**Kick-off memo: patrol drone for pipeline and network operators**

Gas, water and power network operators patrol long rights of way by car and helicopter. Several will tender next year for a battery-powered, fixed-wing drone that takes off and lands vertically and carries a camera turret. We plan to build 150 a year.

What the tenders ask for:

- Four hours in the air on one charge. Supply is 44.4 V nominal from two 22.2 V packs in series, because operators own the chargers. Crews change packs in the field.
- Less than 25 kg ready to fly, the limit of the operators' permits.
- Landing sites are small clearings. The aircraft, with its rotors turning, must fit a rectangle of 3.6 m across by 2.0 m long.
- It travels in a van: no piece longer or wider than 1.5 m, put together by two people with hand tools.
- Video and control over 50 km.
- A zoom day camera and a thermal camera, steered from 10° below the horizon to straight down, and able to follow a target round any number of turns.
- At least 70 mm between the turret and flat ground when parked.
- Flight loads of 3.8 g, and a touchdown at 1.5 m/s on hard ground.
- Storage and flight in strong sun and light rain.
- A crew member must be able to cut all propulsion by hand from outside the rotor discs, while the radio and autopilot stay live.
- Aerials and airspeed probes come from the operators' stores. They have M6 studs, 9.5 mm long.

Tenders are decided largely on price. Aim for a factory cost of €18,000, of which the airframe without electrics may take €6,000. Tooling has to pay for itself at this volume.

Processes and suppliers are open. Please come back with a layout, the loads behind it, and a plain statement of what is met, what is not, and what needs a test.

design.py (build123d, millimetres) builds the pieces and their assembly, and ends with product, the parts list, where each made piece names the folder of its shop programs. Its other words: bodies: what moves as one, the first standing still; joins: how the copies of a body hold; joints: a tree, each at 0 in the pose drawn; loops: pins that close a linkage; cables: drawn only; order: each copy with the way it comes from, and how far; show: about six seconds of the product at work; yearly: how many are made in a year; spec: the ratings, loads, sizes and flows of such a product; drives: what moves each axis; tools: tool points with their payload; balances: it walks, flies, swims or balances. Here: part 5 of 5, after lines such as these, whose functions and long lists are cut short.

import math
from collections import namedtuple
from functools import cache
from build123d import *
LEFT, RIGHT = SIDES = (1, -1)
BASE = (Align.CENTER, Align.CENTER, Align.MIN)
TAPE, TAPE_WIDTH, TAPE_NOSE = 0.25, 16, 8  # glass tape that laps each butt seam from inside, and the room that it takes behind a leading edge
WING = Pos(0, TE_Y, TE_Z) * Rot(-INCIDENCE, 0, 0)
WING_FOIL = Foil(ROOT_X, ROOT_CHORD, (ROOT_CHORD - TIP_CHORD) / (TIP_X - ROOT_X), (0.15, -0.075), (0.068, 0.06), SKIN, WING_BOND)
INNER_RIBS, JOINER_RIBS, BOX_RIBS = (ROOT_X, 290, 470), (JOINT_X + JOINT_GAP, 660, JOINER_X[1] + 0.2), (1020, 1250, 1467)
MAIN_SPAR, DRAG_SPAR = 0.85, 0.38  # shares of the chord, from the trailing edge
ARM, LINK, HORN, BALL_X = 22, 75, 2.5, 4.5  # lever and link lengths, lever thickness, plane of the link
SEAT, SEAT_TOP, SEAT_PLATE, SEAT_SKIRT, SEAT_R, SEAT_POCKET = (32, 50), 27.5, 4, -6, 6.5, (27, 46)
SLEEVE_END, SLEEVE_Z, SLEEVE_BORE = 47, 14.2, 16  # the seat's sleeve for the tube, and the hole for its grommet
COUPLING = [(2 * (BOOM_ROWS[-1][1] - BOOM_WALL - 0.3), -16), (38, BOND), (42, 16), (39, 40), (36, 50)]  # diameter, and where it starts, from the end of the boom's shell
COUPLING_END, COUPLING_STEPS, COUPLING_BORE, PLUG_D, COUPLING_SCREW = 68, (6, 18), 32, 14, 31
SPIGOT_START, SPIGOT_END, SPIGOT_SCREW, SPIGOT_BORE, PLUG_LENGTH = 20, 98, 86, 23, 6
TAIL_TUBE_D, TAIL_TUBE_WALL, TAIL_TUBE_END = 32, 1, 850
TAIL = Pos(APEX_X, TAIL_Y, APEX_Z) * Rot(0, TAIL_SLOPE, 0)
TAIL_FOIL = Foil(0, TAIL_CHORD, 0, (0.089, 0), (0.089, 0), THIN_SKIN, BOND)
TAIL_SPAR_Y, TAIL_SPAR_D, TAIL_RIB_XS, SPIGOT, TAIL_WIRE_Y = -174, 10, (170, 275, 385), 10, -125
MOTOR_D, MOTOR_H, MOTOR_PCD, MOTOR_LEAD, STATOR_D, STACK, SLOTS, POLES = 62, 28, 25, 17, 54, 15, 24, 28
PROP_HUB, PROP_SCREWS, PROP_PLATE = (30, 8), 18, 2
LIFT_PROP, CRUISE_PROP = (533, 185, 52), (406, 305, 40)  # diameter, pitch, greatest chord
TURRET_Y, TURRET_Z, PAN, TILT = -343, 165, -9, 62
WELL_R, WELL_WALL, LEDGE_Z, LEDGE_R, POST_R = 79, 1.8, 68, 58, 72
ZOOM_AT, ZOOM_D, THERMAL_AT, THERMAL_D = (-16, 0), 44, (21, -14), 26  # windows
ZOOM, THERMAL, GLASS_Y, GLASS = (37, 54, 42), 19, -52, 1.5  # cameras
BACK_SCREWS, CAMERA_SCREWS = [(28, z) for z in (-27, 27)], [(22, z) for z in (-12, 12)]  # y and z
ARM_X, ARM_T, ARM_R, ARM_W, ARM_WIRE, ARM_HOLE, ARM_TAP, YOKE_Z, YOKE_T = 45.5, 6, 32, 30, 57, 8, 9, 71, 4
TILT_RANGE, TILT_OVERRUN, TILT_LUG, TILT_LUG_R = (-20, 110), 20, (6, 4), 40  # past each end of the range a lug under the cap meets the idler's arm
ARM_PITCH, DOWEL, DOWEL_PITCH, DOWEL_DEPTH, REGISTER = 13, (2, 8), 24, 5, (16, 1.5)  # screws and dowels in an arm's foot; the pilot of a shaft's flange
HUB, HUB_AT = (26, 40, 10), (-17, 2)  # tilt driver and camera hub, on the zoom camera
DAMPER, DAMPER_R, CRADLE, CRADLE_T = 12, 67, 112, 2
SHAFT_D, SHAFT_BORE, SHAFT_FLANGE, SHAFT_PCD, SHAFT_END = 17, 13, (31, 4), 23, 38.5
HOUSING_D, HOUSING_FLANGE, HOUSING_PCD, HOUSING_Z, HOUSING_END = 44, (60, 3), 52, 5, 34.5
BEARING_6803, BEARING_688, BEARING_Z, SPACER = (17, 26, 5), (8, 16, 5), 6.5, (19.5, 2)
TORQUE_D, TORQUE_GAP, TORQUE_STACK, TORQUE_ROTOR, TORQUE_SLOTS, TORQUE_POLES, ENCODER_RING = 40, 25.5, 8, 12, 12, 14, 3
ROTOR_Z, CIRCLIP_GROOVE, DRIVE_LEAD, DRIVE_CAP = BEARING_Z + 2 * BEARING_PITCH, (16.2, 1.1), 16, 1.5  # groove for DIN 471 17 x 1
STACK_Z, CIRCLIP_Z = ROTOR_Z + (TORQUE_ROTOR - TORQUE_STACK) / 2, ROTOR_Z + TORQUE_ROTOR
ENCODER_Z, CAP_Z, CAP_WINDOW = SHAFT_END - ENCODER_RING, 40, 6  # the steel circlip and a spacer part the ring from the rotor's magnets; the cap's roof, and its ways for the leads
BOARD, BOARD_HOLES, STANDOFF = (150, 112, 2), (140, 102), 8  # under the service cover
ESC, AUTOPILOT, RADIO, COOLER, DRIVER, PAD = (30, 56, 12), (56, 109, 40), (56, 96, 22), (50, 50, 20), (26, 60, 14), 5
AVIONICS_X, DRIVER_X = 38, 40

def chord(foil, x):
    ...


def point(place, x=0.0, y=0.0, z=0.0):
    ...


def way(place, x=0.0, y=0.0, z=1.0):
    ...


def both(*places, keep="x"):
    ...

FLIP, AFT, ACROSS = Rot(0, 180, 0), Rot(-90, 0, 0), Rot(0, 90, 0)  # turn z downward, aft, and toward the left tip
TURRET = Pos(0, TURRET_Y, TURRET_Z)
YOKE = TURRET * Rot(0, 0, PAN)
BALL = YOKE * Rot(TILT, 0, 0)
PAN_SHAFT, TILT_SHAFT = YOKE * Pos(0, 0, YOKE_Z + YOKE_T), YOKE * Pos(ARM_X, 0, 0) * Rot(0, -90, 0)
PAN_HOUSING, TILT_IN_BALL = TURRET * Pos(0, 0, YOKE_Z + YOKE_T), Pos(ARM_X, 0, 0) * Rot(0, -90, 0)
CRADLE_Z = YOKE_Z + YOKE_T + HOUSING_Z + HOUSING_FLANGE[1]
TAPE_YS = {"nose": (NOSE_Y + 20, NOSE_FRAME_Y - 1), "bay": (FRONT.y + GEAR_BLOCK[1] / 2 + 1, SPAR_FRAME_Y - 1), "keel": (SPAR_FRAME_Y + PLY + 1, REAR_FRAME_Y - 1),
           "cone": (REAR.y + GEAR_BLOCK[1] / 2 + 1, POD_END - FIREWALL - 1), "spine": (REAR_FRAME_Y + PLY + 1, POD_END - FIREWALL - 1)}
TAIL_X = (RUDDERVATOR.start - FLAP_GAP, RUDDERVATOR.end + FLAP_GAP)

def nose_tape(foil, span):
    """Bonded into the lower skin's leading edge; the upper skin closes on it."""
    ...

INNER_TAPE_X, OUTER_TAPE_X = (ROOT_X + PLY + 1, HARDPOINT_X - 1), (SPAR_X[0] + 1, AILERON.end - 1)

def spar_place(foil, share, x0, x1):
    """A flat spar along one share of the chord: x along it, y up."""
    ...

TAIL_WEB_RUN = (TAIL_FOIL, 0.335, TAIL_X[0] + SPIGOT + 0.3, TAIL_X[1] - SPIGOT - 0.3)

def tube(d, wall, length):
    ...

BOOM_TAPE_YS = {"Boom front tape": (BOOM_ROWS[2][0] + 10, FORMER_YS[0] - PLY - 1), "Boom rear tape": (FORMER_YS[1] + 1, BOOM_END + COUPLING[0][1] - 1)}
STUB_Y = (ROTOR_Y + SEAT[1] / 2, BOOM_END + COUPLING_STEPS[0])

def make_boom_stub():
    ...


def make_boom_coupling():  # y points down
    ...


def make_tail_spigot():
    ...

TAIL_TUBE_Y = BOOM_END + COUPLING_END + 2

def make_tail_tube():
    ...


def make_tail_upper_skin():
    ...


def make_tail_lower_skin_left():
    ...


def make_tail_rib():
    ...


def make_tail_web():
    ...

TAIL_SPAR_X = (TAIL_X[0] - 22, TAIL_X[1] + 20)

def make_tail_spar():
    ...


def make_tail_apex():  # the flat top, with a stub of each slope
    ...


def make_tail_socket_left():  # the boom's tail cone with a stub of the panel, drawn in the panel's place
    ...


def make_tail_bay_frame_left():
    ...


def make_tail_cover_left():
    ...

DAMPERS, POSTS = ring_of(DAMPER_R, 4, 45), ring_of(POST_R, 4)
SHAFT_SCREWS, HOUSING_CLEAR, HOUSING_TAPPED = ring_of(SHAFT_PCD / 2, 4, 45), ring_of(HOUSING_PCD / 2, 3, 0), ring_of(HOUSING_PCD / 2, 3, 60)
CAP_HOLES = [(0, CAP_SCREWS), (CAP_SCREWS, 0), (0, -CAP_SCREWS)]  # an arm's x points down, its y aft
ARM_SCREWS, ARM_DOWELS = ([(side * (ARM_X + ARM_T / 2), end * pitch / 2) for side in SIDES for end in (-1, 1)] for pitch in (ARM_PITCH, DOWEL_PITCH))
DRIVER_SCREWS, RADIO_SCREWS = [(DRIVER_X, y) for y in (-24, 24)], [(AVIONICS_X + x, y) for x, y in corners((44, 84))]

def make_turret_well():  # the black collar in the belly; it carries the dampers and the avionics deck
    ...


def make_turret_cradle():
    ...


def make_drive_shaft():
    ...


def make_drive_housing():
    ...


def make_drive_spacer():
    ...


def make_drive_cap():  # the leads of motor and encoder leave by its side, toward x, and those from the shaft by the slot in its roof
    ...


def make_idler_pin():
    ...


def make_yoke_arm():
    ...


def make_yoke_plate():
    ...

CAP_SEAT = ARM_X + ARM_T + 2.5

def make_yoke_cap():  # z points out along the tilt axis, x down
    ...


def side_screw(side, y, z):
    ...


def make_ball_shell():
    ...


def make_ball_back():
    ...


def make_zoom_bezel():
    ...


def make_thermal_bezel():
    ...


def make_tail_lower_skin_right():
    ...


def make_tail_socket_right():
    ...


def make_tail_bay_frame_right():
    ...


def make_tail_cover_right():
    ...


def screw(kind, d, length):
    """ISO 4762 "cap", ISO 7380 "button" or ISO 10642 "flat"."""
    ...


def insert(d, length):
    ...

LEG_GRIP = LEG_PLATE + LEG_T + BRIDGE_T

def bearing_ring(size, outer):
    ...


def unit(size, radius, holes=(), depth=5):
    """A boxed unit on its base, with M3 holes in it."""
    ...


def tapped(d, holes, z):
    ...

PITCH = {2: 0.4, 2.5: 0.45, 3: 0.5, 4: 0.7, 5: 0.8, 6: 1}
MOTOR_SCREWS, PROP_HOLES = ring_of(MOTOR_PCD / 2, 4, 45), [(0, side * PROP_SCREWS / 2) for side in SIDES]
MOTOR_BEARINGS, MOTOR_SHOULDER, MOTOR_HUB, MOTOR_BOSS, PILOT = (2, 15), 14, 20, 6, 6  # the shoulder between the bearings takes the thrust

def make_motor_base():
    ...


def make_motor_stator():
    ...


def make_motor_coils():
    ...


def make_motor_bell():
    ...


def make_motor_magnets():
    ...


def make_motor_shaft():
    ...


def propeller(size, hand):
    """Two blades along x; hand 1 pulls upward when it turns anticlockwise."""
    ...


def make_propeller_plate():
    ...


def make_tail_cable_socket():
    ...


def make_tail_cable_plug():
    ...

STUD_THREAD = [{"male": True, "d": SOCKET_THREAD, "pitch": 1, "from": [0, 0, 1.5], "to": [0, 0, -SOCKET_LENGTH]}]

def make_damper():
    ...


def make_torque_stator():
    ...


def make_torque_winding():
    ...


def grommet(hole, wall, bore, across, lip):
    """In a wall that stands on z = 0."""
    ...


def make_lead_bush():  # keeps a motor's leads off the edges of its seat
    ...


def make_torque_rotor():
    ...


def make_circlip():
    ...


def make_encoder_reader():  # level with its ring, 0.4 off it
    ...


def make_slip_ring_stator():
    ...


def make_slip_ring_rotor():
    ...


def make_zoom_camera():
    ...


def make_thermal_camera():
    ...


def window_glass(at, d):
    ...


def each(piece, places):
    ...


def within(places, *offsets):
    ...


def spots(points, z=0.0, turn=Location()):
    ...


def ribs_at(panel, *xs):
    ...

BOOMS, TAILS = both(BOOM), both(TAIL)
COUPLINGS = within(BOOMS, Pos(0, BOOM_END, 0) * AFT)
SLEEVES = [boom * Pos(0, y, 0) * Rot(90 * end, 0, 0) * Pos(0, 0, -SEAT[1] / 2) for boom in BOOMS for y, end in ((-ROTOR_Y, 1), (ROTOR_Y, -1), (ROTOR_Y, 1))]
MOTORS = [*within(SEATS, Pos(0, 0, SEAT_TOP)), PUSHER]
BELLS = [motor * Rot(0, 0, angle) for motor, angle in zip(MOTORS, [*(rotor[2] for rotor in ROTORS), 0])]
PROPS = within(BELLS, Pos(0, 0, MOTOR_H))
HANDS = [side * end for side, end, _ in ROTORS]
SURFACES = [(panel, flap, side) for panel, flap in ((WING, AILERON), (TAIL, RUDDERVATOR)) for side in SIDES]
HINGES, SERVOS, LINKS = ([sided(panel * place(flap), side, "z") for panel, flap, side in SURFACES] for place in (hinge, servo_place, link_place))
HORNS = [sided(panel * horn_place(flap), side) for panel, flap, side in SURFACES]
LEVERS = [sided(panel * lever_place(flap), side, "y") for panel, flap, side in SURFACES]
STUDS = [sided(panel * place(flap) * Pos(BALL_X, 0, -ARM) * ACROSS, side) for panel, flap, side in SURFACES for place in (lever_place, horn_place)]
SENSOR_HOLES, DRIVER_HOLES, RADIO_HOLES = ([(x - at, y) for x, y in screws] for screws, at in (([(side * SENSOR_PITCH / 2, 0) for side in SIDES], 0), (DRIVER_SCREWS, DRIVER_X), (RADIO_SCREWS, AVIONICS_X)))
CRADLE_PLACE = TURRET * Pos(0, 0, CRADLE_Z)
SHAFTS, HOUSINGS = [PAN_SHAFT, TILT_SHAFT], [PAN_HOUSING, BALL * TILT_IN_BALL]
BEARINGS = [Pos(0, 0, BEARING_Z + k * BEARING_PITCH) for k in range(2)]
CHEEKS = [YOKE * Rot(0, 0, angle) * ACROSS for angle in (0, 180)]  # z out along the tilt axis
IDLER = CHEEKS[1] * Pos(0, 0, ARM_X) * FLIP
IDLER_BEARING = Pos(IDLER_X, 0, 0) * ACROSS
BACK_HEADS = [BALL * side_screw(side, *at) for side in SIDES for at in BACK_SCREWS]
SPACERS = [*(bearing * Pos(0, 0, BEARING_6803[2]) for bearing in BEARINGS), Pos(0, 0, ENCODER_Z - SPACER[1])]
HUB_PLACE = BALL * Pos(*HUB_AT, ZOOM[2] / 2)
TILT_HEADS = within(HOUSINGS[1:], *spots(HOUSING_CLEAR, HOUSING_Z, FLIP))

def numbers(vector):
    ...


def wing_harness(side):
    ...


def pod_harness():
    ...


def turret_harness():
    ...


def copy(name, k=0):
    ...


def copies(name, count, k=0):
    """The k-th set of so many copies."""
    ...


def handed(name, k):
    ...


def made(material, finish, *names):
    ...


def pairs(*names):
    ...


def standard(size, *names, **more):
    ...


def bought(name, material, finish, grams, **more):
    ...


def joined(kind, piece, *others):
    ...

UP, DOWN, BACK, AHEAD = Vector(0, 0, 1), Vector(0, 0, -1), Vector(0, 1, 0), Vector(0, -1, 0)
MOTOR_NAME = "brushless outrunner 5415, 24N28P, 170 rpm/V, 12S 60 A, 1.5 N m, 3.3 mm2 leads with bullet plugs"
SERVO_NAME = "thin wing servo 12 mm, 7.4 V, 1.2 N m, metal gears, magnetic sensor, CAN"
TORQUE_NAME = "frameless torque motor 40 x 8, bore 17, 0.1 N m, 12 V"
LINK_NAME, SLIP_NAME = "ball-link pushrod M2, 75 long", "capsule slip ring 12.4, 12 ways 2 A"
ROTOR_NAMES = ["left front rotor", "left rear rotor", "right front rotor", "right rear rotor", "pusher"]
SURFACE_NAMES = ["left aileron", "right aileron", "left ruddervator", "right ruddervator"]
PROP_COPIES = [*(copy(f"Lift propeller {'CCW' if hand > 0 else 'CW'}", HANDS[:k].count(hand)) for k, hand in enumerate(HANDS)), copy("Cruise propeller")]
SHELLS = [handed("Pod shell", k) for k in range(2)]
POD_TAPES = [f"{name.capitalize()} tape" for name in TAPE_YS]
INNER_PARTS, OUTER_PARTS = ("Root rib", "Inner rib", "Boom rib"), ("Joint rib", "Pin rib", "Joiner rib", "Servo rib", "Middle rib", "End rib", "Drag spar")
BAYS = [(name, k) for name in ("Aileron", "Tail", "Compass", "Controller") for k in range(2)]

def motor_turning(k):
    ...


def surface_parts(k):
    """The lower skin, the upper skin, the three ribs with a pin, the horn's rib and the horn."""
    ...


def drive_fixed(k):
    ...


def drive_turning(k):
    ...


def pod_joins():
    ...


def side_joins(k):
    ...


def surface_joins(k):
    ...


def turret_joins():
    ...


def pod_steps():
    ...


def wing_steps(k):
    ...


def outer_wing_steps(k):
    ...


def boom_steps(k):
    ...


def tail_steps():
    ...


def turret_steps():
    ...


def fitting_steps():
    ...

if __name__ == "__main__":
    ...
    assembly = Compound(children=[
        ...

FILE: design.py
        *each(grommet(SLEEVE_BORE, 2, 12, 21, 2), SLEEVES),  # Seat grommet
        *each(make_lead_bush(), within(MOTORS, Pos(0, -MOTOR_LEAD, -SEAT_PLATE))),  # Lead bush
        *each(make_boom_stub(), within(BOOMS, Pos(0, STUB_Y[0], 0) * AFT)),  # Boom stub
        *each(make_boom_coupling(), COUPLINGS),  # Boom coupling
        *each(make_tail_cable_socket(), COUPLINGS),  # Tail cable socket
        *each(screw("button", 4, 10), within(COUPLINGS, Pos(0, COUPLING[2][0] / 2, COUPLING_SCREW) * AFT)),  # Coupling screw

        *each(make_motor_base(), MOTORS),  # Motor base
        *each(make_motor_stator(), MOTORS),  # Motor stator
        *each(make_motor_coils(), MOTORS),  # Motor coils
        *each(tube(BEARING_688[1], (BEARING_688[1] - BEARING_688[0] - 0.04) / 2, BEARING_688[2]), within(MOTORS, *(Pos(0, 0, z) for z in MOTOR_BEARINGS))),  # Motor bearing
        *each(make_motor_bell(), BELLS),  # Motor bell
        *each(make_motor_magnets(), BELLS),  # Motor magnets
        *each(make_motor_shaft(), BELLS),  # Motor shaft
        *each(screw("cap", 4, 8), within(MOTORS, *spots(MOTOR_SCREWS, -SEAT_PLATE, FLIP))),  # Motor screw
        *each(propeller(LIFT_PROP, 1), [place for place, hand in zip(PROPS, HANDS) if hand > 0]),  # Lift propeller CCW
        *each(propeller(LIFT_PROP, -1), [place for place, hand in zip(PROPS, HANDS) if hand < 0]),  # Lift propeller CW
        PROPS[4] * Pos(0, 0, PROP_HUB[1]) * FLIP * propeller(CRUISE_PROP, -1),  # Cruise propeller-1
        *each(make_propeller_plate(), within(PROPS, Pos(0, 0, PROP_HUB[1]))),  # Propeller plate
        *each(screw("button", 3, 16), within(PROPS, *spots(PROP_HOLES, PROP_HUB[1] + PROP_PLATE))),  # Propeller screw

        *each(make_tail_spigot(), COUPLINGS),  # Tail spigot
        *each(make_tail_cable_plug(), COUPLINGS),  # Tail cable plug
        *each(make_tail_tube(), within(BOOMS, Pos(0, TAIL_TUBE_Y, 0) * AFT)),  # Tail tube
        *each(screw("button", 3, 6), within(COUPLINGS, Pos(0, TAIL_TUBE_D / 2, SPIGOT_SCREW) * AFT)),  # Spigot screw
        make_tail_apex(),  # Tail apex-1
        TAILS[0] * make_tail_socket_left(),  # Tail socket left-1
        TAILS[1] * make_tail_socket_right(),  # Tail socket right-1
        *each(make_tail_upper_skin(), (TAILS[0], TAILS[1] * Pos(-sum(TAIL_X), 0, 0))),  # Tail upper skin
        TAILS[0] * make_tail_lower_skin_left(),  # Tail lower skin left-1
        TAILS[1] * make_tail_lower_skin_right(),  # Tail lower skin right-1
        *each(nose_tape(TAIL_FOIL, TAIL_WEB_RUN[2:]), (TAILS[0], TAILS[1] * Pos(-sum(TAIL_X), 0, 0))),  # Tail tape
        *each(make_tail_rib(), ribs_at(TAIL, *TAIL_RIB_XS)),  # Tail rib
        *each(make_tail_web(), both(TAIL * spar_place(*TAIL_WEB_RUN), keep="z")),  # Tail web
        *each(make_tail_spar(), both(TAIL * Pos(TAIL_SPAR_X[0], TAIL_SPAR_Y, 0) * ACROSS)),  # Tail spar
        TAILS[0] * make_tail_bay_frame_left(),  # Tail bay frame left-1
        TAILS[1] * make_tail_bay_frame_right(),  # Tail bay frame right-1
        TAILS[0] * make_tail_cover_left(),  # Tail cover left-1
        TAILS[1] * make_tail_cover_right(),  # Tail cover right-1

        TURRET * make_turret_well(),  # Turret well-1
        *each(make_damper(), within([CRADLE_PLACE], *spots(DAMPERS, -DAMPER))),  # Damper
        *each(screw("button", 3, 6), within([TURRET], *spots(DAMPERS, LEDGE_Z, FLIP), *spots(DAMPERS, CRADLE_Z + CRADLE_T))),  # Damper screw
        CRADLE_PLACE * make_turret_cradle(),  # Turret cradle-1
        CRADLE_PLACE * Pos(DRIVER_X, 0, CRADLE_T) * unit(DRIVER, 2, DRIVER_HOLES),  # Turret driver-1
        *each(screw("button", 3, 6), within([CRADLE_PLACE], *spots(DRIVER_SCREWS, 0, FLIP))),  # Driver screw
        *each(screw("cap", 3, 5), within([CRADLE_PLACE], *spots(HOUSING_TAPPED, CRADLE_T))),  # Pan screw
        *each(make_drive_housing(), HOUSINGS),  # Drive housing
        *each(make_drive_cap(), HOUSINGS),  # Drive cap
        *each(make_drive_shaft(), SHAFTS),  # Drive shaft
        *each(bearing_ring(BEARING_6803, True), within(HOUSINGS, *BEARINGS)),  # Drive bearing outer ring
        *each(bearing_ring(BEARING_6803, False), within(SHAFTS, *BEARINGS)),  # Drive bearing inner ring
        *each(make_drive_spacer(), within(SHAFTS, *SPACERS)),  # Drive spacer
        *each(make_torque_stator(), within(HOUSINGS, Pos(0, 0, STACK_Z))),  # Torque stator
        *each(make_torque_winding(), within(HOUSINGS, Pos(0, 0, STACK_Z))),  # Torque winding
        *each(make_torque_rotor(), within(SHAFTS, Pos(0, 0, ROTOR_Z))),  # Torque rotor
        *each(tube(24, (24 - SHAFT_D) / 2, ENCODER_RING), within(SHAFTS, Pos(0, 0, ENCODER_Z))),  # Encoder ring
        *each(make_encoder_reader(), HOUSINGS),  # Encoder reader
        *each(make_circlip(), within(SHAFTS, Pos(0, 0, CIRCLIP_Z))),  # Circlip
        PAN_HOUSING * make_slip_ring_stator(),  # Slip ring stator-1
        PAN_SHAFT * make_slip_ring_rotor(),  # Slip ring rotor-1
        YOKE * Pos(0, 0, YOKE_Z) * make_yoke_plate(),  # Yoke plate-1
        *each(screw("button", 3, 8), within([YOKE], *spots(SHAFT_SCREWS, YOKE_Z, FLIP))),  # Yoke screw
        *each(screw("cap", 3, 10), within([PAN_SHAFT], *spots(ARM_SCREWS))),  # Arm screw
        *each(make_yoke_arm(), within(CHEEKS, Pos(0, 0, ARM_X))),  # Yoke arm
        *each(Cylinder(DOWEL[0] / 2, DOWEL[1], align=BASE), within([YOKE], *spots(ARM_DOWELS, YOKE_Z - DOWEL_DEPTH))),  # Arm dowel
        CHEEKS[0] * Pos(-ARM_WIRE, 0, ARM_X) * grommet(ARM_HOLE, ARM_T, 6, 10, 0.8),  # Arm grommet-1
        *each(screw("cap", 3, 10), within(CHEEKS, *spots(SHAFT_SCREWS, ARM_X + ARM_T))),  # Axle screw
        *each(make_yoke_cap(), CHEEKS),  # Yoke cap
        *each(screw("cap", 2.5, 8), within(CHEEKS, *spots(CAP_HOLES, CAP_SEAT))),  # Cap screw
        IDLER * make_idler_pin(),  # Idler pin-1
        YOKE * IDLER_BEARING * bearing_ring(BEARING_688, False),  # Idler bearing inner ring-1
        BALL * IDLER_BEARING * bearing_ring(BEARING_688, True),  # Idler bearing outer ring-1
        BALL * make_ball_shell(),  # Ball shell-1
        BALL * make_ball_back(),  # Ball back-1
        *each(insert(3, 5), within(TILT_HEADS, Pos(0, 0, -HOUSING_FLANGE[1]))),  # Tilt insert
        *each(screw("cap", 3, 8), TILT_HEADS),  # Tilt screw
        *each(insert(3, 5), within(BACK_HEADS, Pos(0, 0, -2.5))),  # Back insert
        *each(screw("flat", 3, 8), BACK_HEADS),  # Back screw
        BALL * make_zoom_bezel(),  # Zoom bezel-1
        BALL * make_thermal_bezel(),  # Thermal bezel-1
        BALL * window_glass(ZOOM_AT, ZOOM_D),  # Zoom window-1
        BALL * window_glass(THERMAL_AT, THERMAL_D),  # Thermal window-1
        BALL * make_zoom_camera(),  # Zoom camera-1
        HUB_PLACE * unit(HUB, 2),  # Camera hub-1
        BALL * make_thermal_camera(),  # Thermal camera-1
        *each(screw("flat", 3, 16), [BALL * side_screw(RIGHT, *at) for at in CAMERA_SCREWS]),  # Camera screw
    ])

WHITE, BLACK, GREY = "#efece4 paint", "#1b1b1d paint", "#8f8585 paint"
STAINLESS = {"material": "stainless steel 304", "finish": "stainless steel"}  # screws out in the weather
TAPE_GRAMS = 0.0018 * TAPE * TAPE_WIDTH  # a mm of length
TAPE_SPANS = {**dict(zip(POD_TAPES, TAPE_YS.values())), "Tail tape": TAIL_WEB_RUN[2:],
              **{name: span for kind, span in {"Inner tape": INNER_TAPE_X, "Outer tape": OUTER_TAPE_X, **BOOM_TAPE_YS}.items() for name in pairs(kind)}}
product = {
    "name": "Electric VTOL fixed-wing patrol aircraft",
    "yearly": 150,
    "pieces": {
        **made("ABS", WHITE, *pairs("Pod shell", "Inner upper skin", "Inner lower skin", "Outer upper skin", "Outer lower skin", "Tail lower skin"), "Hatch", "Tail upper skin",
               "Aileron skin A", "Aileron skin B", "Ruddervator skin", "Boom trough", "Boom front lid", "Boom rear lid"),
        **made("plywood", "birch", "Nose bulkhead", "Bay bulkhead", "Spar bulkhead", "Rear bulkhead", "Battery floor", "Rear floor", "Battery divider", "Battery stop", "Avionics deck",
               *INNER_PARTS, *OUTER_PARTS, "Main spar", "Boom former", "Tail rib", "Tail web"),
        **made("PA12", WHITE, *pairs("Root fairing", "Wing tip", "Aileron cover", "Compass cover", "Controller cover", "Tail cover", "Boom saddle", "Tail socket"), "Tail apex", "Front gear pad", "Rear gear pad",
               "Service cover"),
        **made("PA12", "white plastic", *pairs("Hardpoint", "Spar block", "Hinge rib", "Controller bay frame", "Aileron bay frame", "Compass bay frame", "Tail bay frame"), "Hatch tongue", "Latch post", "Pod sink frame",
               *pairs("Front hatch rim", "Rear hatch rim"), "Service frame", "Pitot backing", "Whip backing", "Aerial backing", "Arming backing", "Front gear block", "Rear gear block",
               "Aileron inner rib", "Aileron horn rib", "Aileron outer rib", "Aileron fork", "Aileron bracket", "Ruddervator rib", "Ruddervator fork", "Ruddervator bracket"),
        **made("PA12", "black plastic", "Firewall", "Vent bezel", "Turret well", "Drive cap", "Zoom bezel", "Thermal bezel", "Aileron horn", "Ruddervator horn"),
        **made("PA12", GREY, "Ball shell", "Ball back", "Yoke cap"),
        **made("aluminium 7075-T6", "aluminium", "Carry-through spar", "Wing joiner", "Boom tube", "Boom stub", "Tail spar", "Incidence pin", "Spar cap", "Crush sleeve",
               "Front bridge", "Rear bridge"),
        **made("brass C360", "brass", "Boom insert"),
        **made("aluminium 7075-T6", BLACK, "Front leg", *pairs("Rear leg"), "Tail tube"),
        **made("aluminium 5052-H32", "aluminium", "Leg plate", "Turret cradle"),
        **made("aluminium 6061-T6", "aluminium", "Pusher mount", "Skin socket", "Drive shaft", "Drive housing", "Drive spacer", "Idler pin", "Yoke plate"),
        **made("aluminium 6061-T6", "black anodised", "Pod heat sink", "Wing heat sink", "Front motor seat", "Rear motor seat", "Boom coupling", "Tail spigot", "Yoke arm"),
        **made("foam", "dark grey foam", "Autopilot pad", "Battery pad"),
        **made("FR4", "green", "Power board"),
        **standard("ISO4762 M2.5x8", "Cap screw"), **standard("ISO4762 M3x5", "Pan screw"), **standard("ISO4762 M3x6", "Board screw"), **standard("ISO4762 M3x8", "Tilt screw"),
        **standard("ISO4762 M3x10", "Arm screw", "Axle screw"), **standard("ISO4762 M4x8", "Motor screw"),
        **standard("ISO7380 M3x6", "Floor screw", "Sensor screw", "Radio screw", "Damper screw", "Driver screw"), **standard("ISO7380 M3x8", "Deck screw", "Yoke screw"),
        **standard("ISO7380 M3x16", "Propeller screw"), **standard("ISO4762 M4x12", "Leg screw", **STAINLESS), **standard("ISO7380 M3x6", "Spigot screw", "Service screw", **STAINLESS),
        **standard("ISO7380 M3x8", "Mount screw", **STAINLESS), **standard("ISO7380 M3x12", "Vent screw", **STAINLESS), **standard("ISO7380 M4x10", "Hatch screw", "Coupling screw", **STAINLESS),
        **standard("ISO7380 M4x12", "Wing lock screw", **STAINLESS), **standard("ISO7380 M4x25", "Gear bolt", **STAINLESS), **standard("ISO7380 M5x45", "Boom bolt", **STAINLESS),
        **standard("ISO10642 M3x6", "Cover screw"), **standard("ISO10642 M3x8", "Back screw"), **standard("ISO10642 M3x16", "Camera screw"),
        **standard("TAPPING 2.2x6.5", "Servo screw"), **standard("ISO4032 M2", "Link nut"), **standard("ISO2338 3x16", "Hinge pin"), **standard("ISO2338 2x8", "Arm dowel"),
        **standard("INSERT M3x4", "Cover insert"), **standard("INSERT M3x5", "Deck insert", "Mount insert", "Tilt insert", "Back insert", "Vent insert", "Service insert"),

        **standard("INSERT M4x8", "Hatch insert", "Gear insert"), **standard("BEARING 6803", "Drive bearing outer ring", "Drive bearing inner ring"),
        **standard("BEARING 688", "Idler bearing outer ring", "Idler bearing inner ring"),
        **{name: bought(f"glass cloth tape {TAPE_WIDTH} x {TAPE}, laid in epoxy", "glass fabric", "white fabric", round(TAPE_GRAMS * (end - start), 1), flexible=True) for name, (start, end) in TAPE_SPANS.items()},
        "Hatch seal": bought("self-adhesive EPDM foam tape 3 x 5, 1320 long", "foam", "dark grey foam", 3),
        "Service seal": bought("self-adhesive EPDM foam tape 3 x 4, 620 long", "foam", "dark grey foam", 1.2),
        "Thumb screw": bought("knurled thumb screw M4 x 12, high head", "stainless steel 304", "stainless steel", 8, threads=[{"male": True, "d": 4, "pitch": PITCH[4], "from": [0, 0, 0], "to": [0, 0, -LEG_GRIP]}]),
        "Standoff": bought("hexagon standoff M3 x 8", "brass", "brass", 1.3, threads=tapped(3, [(0, 0)], (0, STANDOFF))),
        "Circlip": bought("external circlip DIN 471 17 x 1", "spring steel", "blackened steel", 0.8, flexible=True),
        "Arm grommet": bought("rubber grommet for a hole of 8 in a plate of 6", "rubber", "black rubber", 0.3),
        "Lead bush": bought("nylon insulating bush 11 x 10 x 4", "nylon", "black plastic", 0.07),
        "Seat grommet": bought("rubber grommet for a 16 mm hole, 16 x 12, 2 mm panel", "rubber", "black rubber", 1.4, flexible=True),
        "Damper": bought("vibration damper 12 x 12, M3 both ends", "rubber", "black rubber", 3, threads=tapped(3, [(0, 0)], (0, 4.6)) + tapped(3, [(0, 0)], (DAMPER, DAMPER - 4.6))),
        "Motor base": bought(MOTOR_NAME, "aluminium", BLACK, 36, threads=tapped(4, MOTOR_SCREWS, (0, MOTOR_BOSS))),
        "Motor stator": bought(MOTOR_NAME, "laminated silicon steel, 0.2 mm insulated sheets", "steel", 107),
        "Motor coils": bought(MOTOR_NAME, "copper", "copper", 45),
        "Motor bearing": bought(MOTOR_NAME, "bearing steel", "steel", 3.5),
        "Motor bell": bought(MOTOR_NAME, "aluminium with a steel ring", BLACK, 68, threads=tapped(3, PROP_HOLES, (MOTOR_H, MOTOR_H - 7))),
        "Motor magnets": bought(MOTOR_NAME, "neodymium N42SH", "nickel", 30),
        "Motor shaft": bought(MOTOR_NAME, "steel", "steel", 12),
        "Lift propeller CCW": bought("propeller 21 x 7.3 inch, anticlockwise", "carbon laminate", "#1c1c1e plastic", 46),
        "Lift propeller CW": bought("propeller 21 x 7.3 inch, clockwise", "carbon laminate", "#1c1c1e plastic", 46),
        "Cruise propeller": bought("pusher propeller 16 x 12 inch", "carbon laminate", "#565b61 plastic", 34),
        "Propeller plate": bought("propeller clamp plate, holes 18 apart", "aluminium", BLACK, 3),
        "Speed controller": bought("brushless speed controller 12S 60 A, CAN, with XT60 plug and bullet sockets", "aluminium case, potted", "dark grey plastic", 48),
        "Servo case": bought(SERVO_NAME, "aluminium", "dark grey plastic", 26),
        "Servo output": bought(SERVO_NAME, "steel and nylon", "black plastic", 3),
        "Pushrod": bought(LINK_NAME, "steel and nylon", "blackened steel", 2.4),
        "Ball stud": bought(LINK_NAME, "steel", "steel", 0.6, threads=[{"male": True, "d": 2, "pitch": PITCH[2], "from": [0, 0, HORN / 2 - BALL_X], "to": [0, 0, -BALL_X - 3.5]}]),
        "Battery pack": bought("lithium-ion pack 6S 22.2 V 60 Ah, high-energy grade, 3C, QS10 socket, with 175 A slow fuse, protection and thermistor", "semi-solid lithium-ion pouch cells", "#2f5d9e plastic", 3800),
        "Battery plug": bought("anti-spark plug QS10, 180 A", "nylon and brass", "black plastic", 28),
        "Battery strap": bought("hook-and-loop strap 25 x 800", "fabric", "black fabric", 15, flexible=True),
        "Arming socket": bought("arming socket 2-pole, 200 A", "nylon and brass", "dark grey plastic", 34),
        "Arming plug": bought("anti-spark arming plug 2-pole, 200 A, with pull ring", "nylon and brass", "red plastic", 20),
        "Boom socket": bought("blind-mate socket, 6 x 60 A and 4 signal contacts", "nylon and brass", "black plastic", 14),
        "Boom plug": bought("blind-mate plug, 6 x 60 A and 4 signal contacts that float 0.5 each way", "nylon and brass", "black plastic", 12),
        "Wing socket": bought("blind-mate socket, 8-pole 5 A", "nylon and brass", "green plastic", 2),
        "Wing plug": bought("blind-mate plug, 8-pole 5 A, contacts that float 0.5 each way", "nylon and brass", "green plastic", 2),
        "Tail cable socket": bought("round socket 14, 4-pole 5 A", "nylon and brass", "black plastic", 2.5),
        "Tail cable plug": bought("round plug 14, 4-pole 5 A", "nylon and brass", "black plastic", 2.5),
        "Autopilot": bought("VTOL autopilot with inertial units, barometer and GNSS receiver, 5 V 5 W", "aluminium case", "dark grey plastic", 130),
        "Radio": bought("video and control link 50 km, 12 V 12 W", "aluminium case", "aluminium", 125, threads=tapped(3, RADIO_HOLES, (0, 5))),
        "Radio cooler": bought("chip cooler 50 x 50 x 20: finned heat sink with fan 12 V 1 W, 1.2 K/W", "aluminium", "black anodised", 45),
        "Airspeed sensor": bought("differential pressure sensor, 5 V", "plastic case", "black plastic", 8, threads=tapped(3, SENSOR_HOLES, (0, 5))),
        "Compass": bought("three-axis compass module, 7.4 V, CAN", "plastic case", "black plastic", 5),
        "Pitot tube": bought("pitot-static tube 6 mm, M6, with two hose nipples", "aluminium", "aluminium", 6, threads=STUD_THREAD),
        "GNSS antenna": bought("GNSS antenna 36 mm, M6", "plastic radome", "black plastic", 20, threads=STUD_THREAD),
        "Whip aerial": bought("hinged whip aerial 1.4 GHz, M6", "plastic radome", "black plastic", 24, threads=STUD_THREAD),
        "Link aerial": bought("rod aerial 900 MHz, M6", "plastic radome", "black plastic", 10, threads=STUD_THREAD),
        "Turret driver": bought("gimbal controller with pan driver and tracker, 12 V 3 A", "aluminium case", "dark grey plastic", 32, threads=tapped(3, DRIVER_HOLES, (0, 5))),
        "Camera hub": bought("tilt driver with camera interface and 5 V regulator, 12 V 3 A", "aluminium case", "dark grey plastic", 14),
        "Torque stator": bought(TORQUE_NAME, "laminated silicon steel", "steel", 29.5),
        "Torque winding": bought(TORQUE_NAME, "copper, potted", "copper", 30),
        "Torque rotor": bought(TORQUE_NAME, "steel ring with neodymium magnets", "nickel", 22.4),
        "Encoder ring": bought("magnetic encoder ring 17 x 24 x 3", "ferrite", "dark grey plastic", 3),
        "Encoder reader": bought("shielded magnetic encoder read head, 5 V, 14 bit", "glass-epoxy board", "green", 0.5),
        "Slip ring stator": bought(SLIP_NAME, "plastic and gold wire", "black plastic", 6),
        "Slip ring rotor": bought(SLIP_NAME, "plastic and gold rings", "brass", 2),
        "Zoom camera": bought("30 x zoom camera block with inertial sensor, 12 V 4 W", "glass, plastic and steel", "black plastic", 190, threads=[
            {"male": False, "d": 3, "pitch": PITCH[3], "from": [ZOOM_AT[0] - ZOOM[0] / 2, *at], "to": [ZOOM_AT[0] - ZOOM[0] / 2 + 8, *at]} for at in CAMERA_SCREWS]),
        "Thermal camera": bought("thermal camera core 640 x 512, 5 V 1 W", "aluminium and germanium", "black plastic", 22),
        "Zoom window": bought("coated glass window 38.8 x 1.5", "glass", "#14181c plastic", 4.4),
        "Thermal window": bought("infrared glass window 20.8 x 1.5", "chalcogenide glass", "#2a2630 plastic", 2.3),
    },
    "bodies": {
        "airframe": SHELLS,
        **{name: [*motor_turning(k), PROP_COPIES[k], copy("Propeller plate", k), *copies("Propeller screw", 2, k)] for k, name in enumerate(ROTOR_NAMES)},
        **{name: [*surface_parts(k), *copies("Hinge pin", 3, k), copy("Ball stud", 2 * k + 1), copy("Link nut", 2 * k + 1)] for k, name in enumerate(SURFACE_NAMES)},
        **{f"{name} lever": [copy("Servo output", k), copy("Ball stud", 2 * k), copy("Link nut", 2 * k)] for k, name in enumerate(SURFACE_NAMES)},
        **{f"{name} link": [copy("Pushrod", k)] for k, name in enumerate(SURFACE_NAMES)},
        "yoke": [*drive_turning(0), *drive_turning(1), *map(copy, ("Slip ring rotor", "Yoke plate", "Idler pin", "Idler bearing inner ring")), *copies("Yoke arm", 2), *copies("Yoke cap", 2),
                 copy("Arm grommet"), *copies("Arm dowel", 4), *copies("Yoke screw", 4), *copies("Arm screw", 4), *copies("Axle screw", 8), *copies("Cap screw", 6)],
        "ball": [*drive_fixed(1), *map(copy, ("Ball shell", "Ball back", "Idler bearing outer ring", "Camera hub")), *(copy(f"{kind} {part}") for kind in ("Zoom", "Thermal") for part in ("bezel", "window", "camera")),
                 *copies("Tilt insert", 3), *copies("Tilt screw", 3), *copies("Back insert", 4), *copies("Back screw", 4), *copies("Camera screw", 2)],
    },
    "joins": [*pod_joins(), *side_joins(0), *side_joins(1), *(join for k in range(4) for join in surface_joins(k)), *turret_joins(),
              *(join for n, (name, k) in enumerate(BAYS) for join in joined("press", handed(f"{name} bay frame", k), *copies("Cover insert", 4, n)))],
    "joints": [
        *({"name": name, "type": "hinge", "on": "airframe", "moves": name, "at": numbers(place.position), "axis": numbers(way(place))} for name, place in zip(ROTOR_NAMES, MOTORS)),
        *({"name": name + part, "type": "hinge", "on": on, "moves": name + part, "at": numbers(place.position), "axis": numbers(way(HORNS[k], 1, 0, 0)), "range": [-swing, swing]}
          for k, (name, (_, flap, _)) in enumerate(zip(SURFACE_NAMES, SURFACES))
          for part, on, place, swing in (("", "airframe", HORNS[k], flap.swing), (" lever", "airframe", LEVERS[k], flap.swing), (" link", f"{name} lever", LINKS[k], flap.swing))),
        {"name": "pan", "type": "hinge", "on": "airframe", "moves": "yoke", "at": numbers(PAN_SHAFT.position), "axis": [0, 0, 1]},
        {"name": "tilt", "type": "hinge", "on": "yoke", "moves": "ball", "at": numbers(TURRET.position), "axis": numbers(way(YOKE, 1, 0, 0)), "range": [end - TILT for end in TILT_RANGE]},
    ],
    "loops": [{"between": [f"{name} link", name], "at": numbers(STUDS[2 * k + 1].position), "axis": numbers(way(HORNS[k], 1, 0, 0))} for k, name in enumerate(SURFACE_NAMES)],
    "drives": [
        *({"joint": name, "by": [copy("Motor stator", k), copy("Motor magnets", k)], "rated": 1.5, "peak": 3, "speed": 6 * (7000 if name == "pusher" else 6000)} for k, name in enumerate(ROTOR_NAMES)),
        *({"joint": name, "by": [copy("Servo case", k), copy("Servo output", k)], "rated": 0.6, "peak": 1.2, "speed": 400} for k, name in enumerate(SURFACE_NAMES)),
        *({"joint": name, "by": [copy("Torque stator", k), copy("Torque rotor", k)], "rated": 0.1, "peak": 0.28, "speed": 100} for k, name in enumerate(("pan", "tilt"))),
    ],
    "tools": [{"on": copy("Zoom camera"), "at": numbers(point(BALL, ZOOM_AT[0], GLASS_Y, ZOOM_AT[1])), "payload_kg": 0}],
    "balances": True,
    # Rails, all from the power board:
    #   44.4 V, 70 A in hover, and 180 A for seconds (4 x 40 A at full thrust, 20 A for the pusher): two packs in series, each with a 175 A slow fuse,
    #     by anti-spark QS10 plugs and 16 mm2 leads to M6 terminals, then the shunts. The arming plug, which is the stop, lies between the shunts
    #     and all five speed controllers; the other rails stay alive. Each of them has its own slow fuse, in a holder, and its own regulator:
    #   12 V 5 A: the radio and its fan alone, by a red cable.
    #   12 V 5 A, twice: for the turret's driver (3 A at peak) and for the hub in its ball (3 A), by one red cable.
    #   7.4 V 5 A for each side: its two servos (2.3 A each at peak) and its compass, by its grey CAN cable.
    #   5 V 5 A: autopilot, by the grey cable that also carries the CAN bus and the buffered signal of the shunts.
    # Lift motors: a 60 A controller each under the inner wing (red and black 3.3 mm2 leads from an XT60 socket, white signal lead), then three 3.3 mm2
    #   phase leads to the boom socket and from the boom plug through the tube. Pusher: the same, from the controller on the pod's vent. No brakes, no encoders.
    # Servos have their own drivers and sensors: grey cable to the boom socket, on through the wing plug (aileron, compass) and the tail plug (ruddervator).
    # Turret: the driver on the cradle feeds the pan motor and reads its encoder. Only 12 V and data cross the slip ring and the tilt shaft,
    #   to the hub in the ball, which feeds the tilt motor and both cameras and reads the tilt encoder.
    # Aerials go to the radio, the GNSS antenna (by a plug, with slack for the hatch) and the airspeed sensor to the autopilot.
    # Cooling air enters round the turret's ball, passes the radio's fan and the power board, and leaves by the slots in the pusher's cup.
    "cables": [*pod_harness(), *wing_harness(LEFT), *wing_harness(RIGHT), *turret_harness()],
    "order": [*pod_steps(), *wing_steps(0), *wing_steps(1), *turret_steps(), *boom_steps(0), *boom_steps(1), *outer_wing_steps(0), *outer_wing_steps(1), *tail_steps(), *fitting_steps()],
    "show": [
        {"move": {name: hand * 720 for name, hand in zip(ROTOR_NAMES, HANDS)}, "seconds": 1.5, "steady": True},
        {"move": {**{name: hand * 1440 for name, hand in zip(ROTOR_NAMES, HANDS)}, "pusher": 720, "tilt": -50, "left ruddervator": 22, "right ruddervator": 22}, "seconds": 1.5, "steady": True},
        {"move": {"pusher": 1440, "left aileron": 18, "right aileron": -18, "left ruddervator": -22, "right ruddervator": 22, "pan": 70}, "seconds": 1, "steady": True},
        {"move": {"pusher": 2160, "left aileron": -18, "right aileron": 18, "left ruddervator": 22, "right ruddervator": -22, "pan": -70, "tilt": 30}, "seconds": 1.2, "steady": True},
        {"move": {"pusher": 2880, **{name: 0 for name in (*SURFACE_NAMES, "pan", "tilt")}}, "seconds": 1, "steady": True},
    ],
    "spec": {"grams": 17500, "volts": 44.4, "run_hours": 4,
             "loads": [*({"on": copy("Motor bell", k), "newtons": 74, "way": numbers(way(MOTORS[k]))} for k in range(4)),  # a lift rotor's full thrust
                       {"on": copy("Main spar"), "newtons": 140, "way": numbers(UP), "at": numbers(point(WING, BOX_RIBS[0], -MAIN_SPAR * chord(WING_FOIL, BOX_RIBS[0])))}]},  # an outer panel at 3.8 g
}
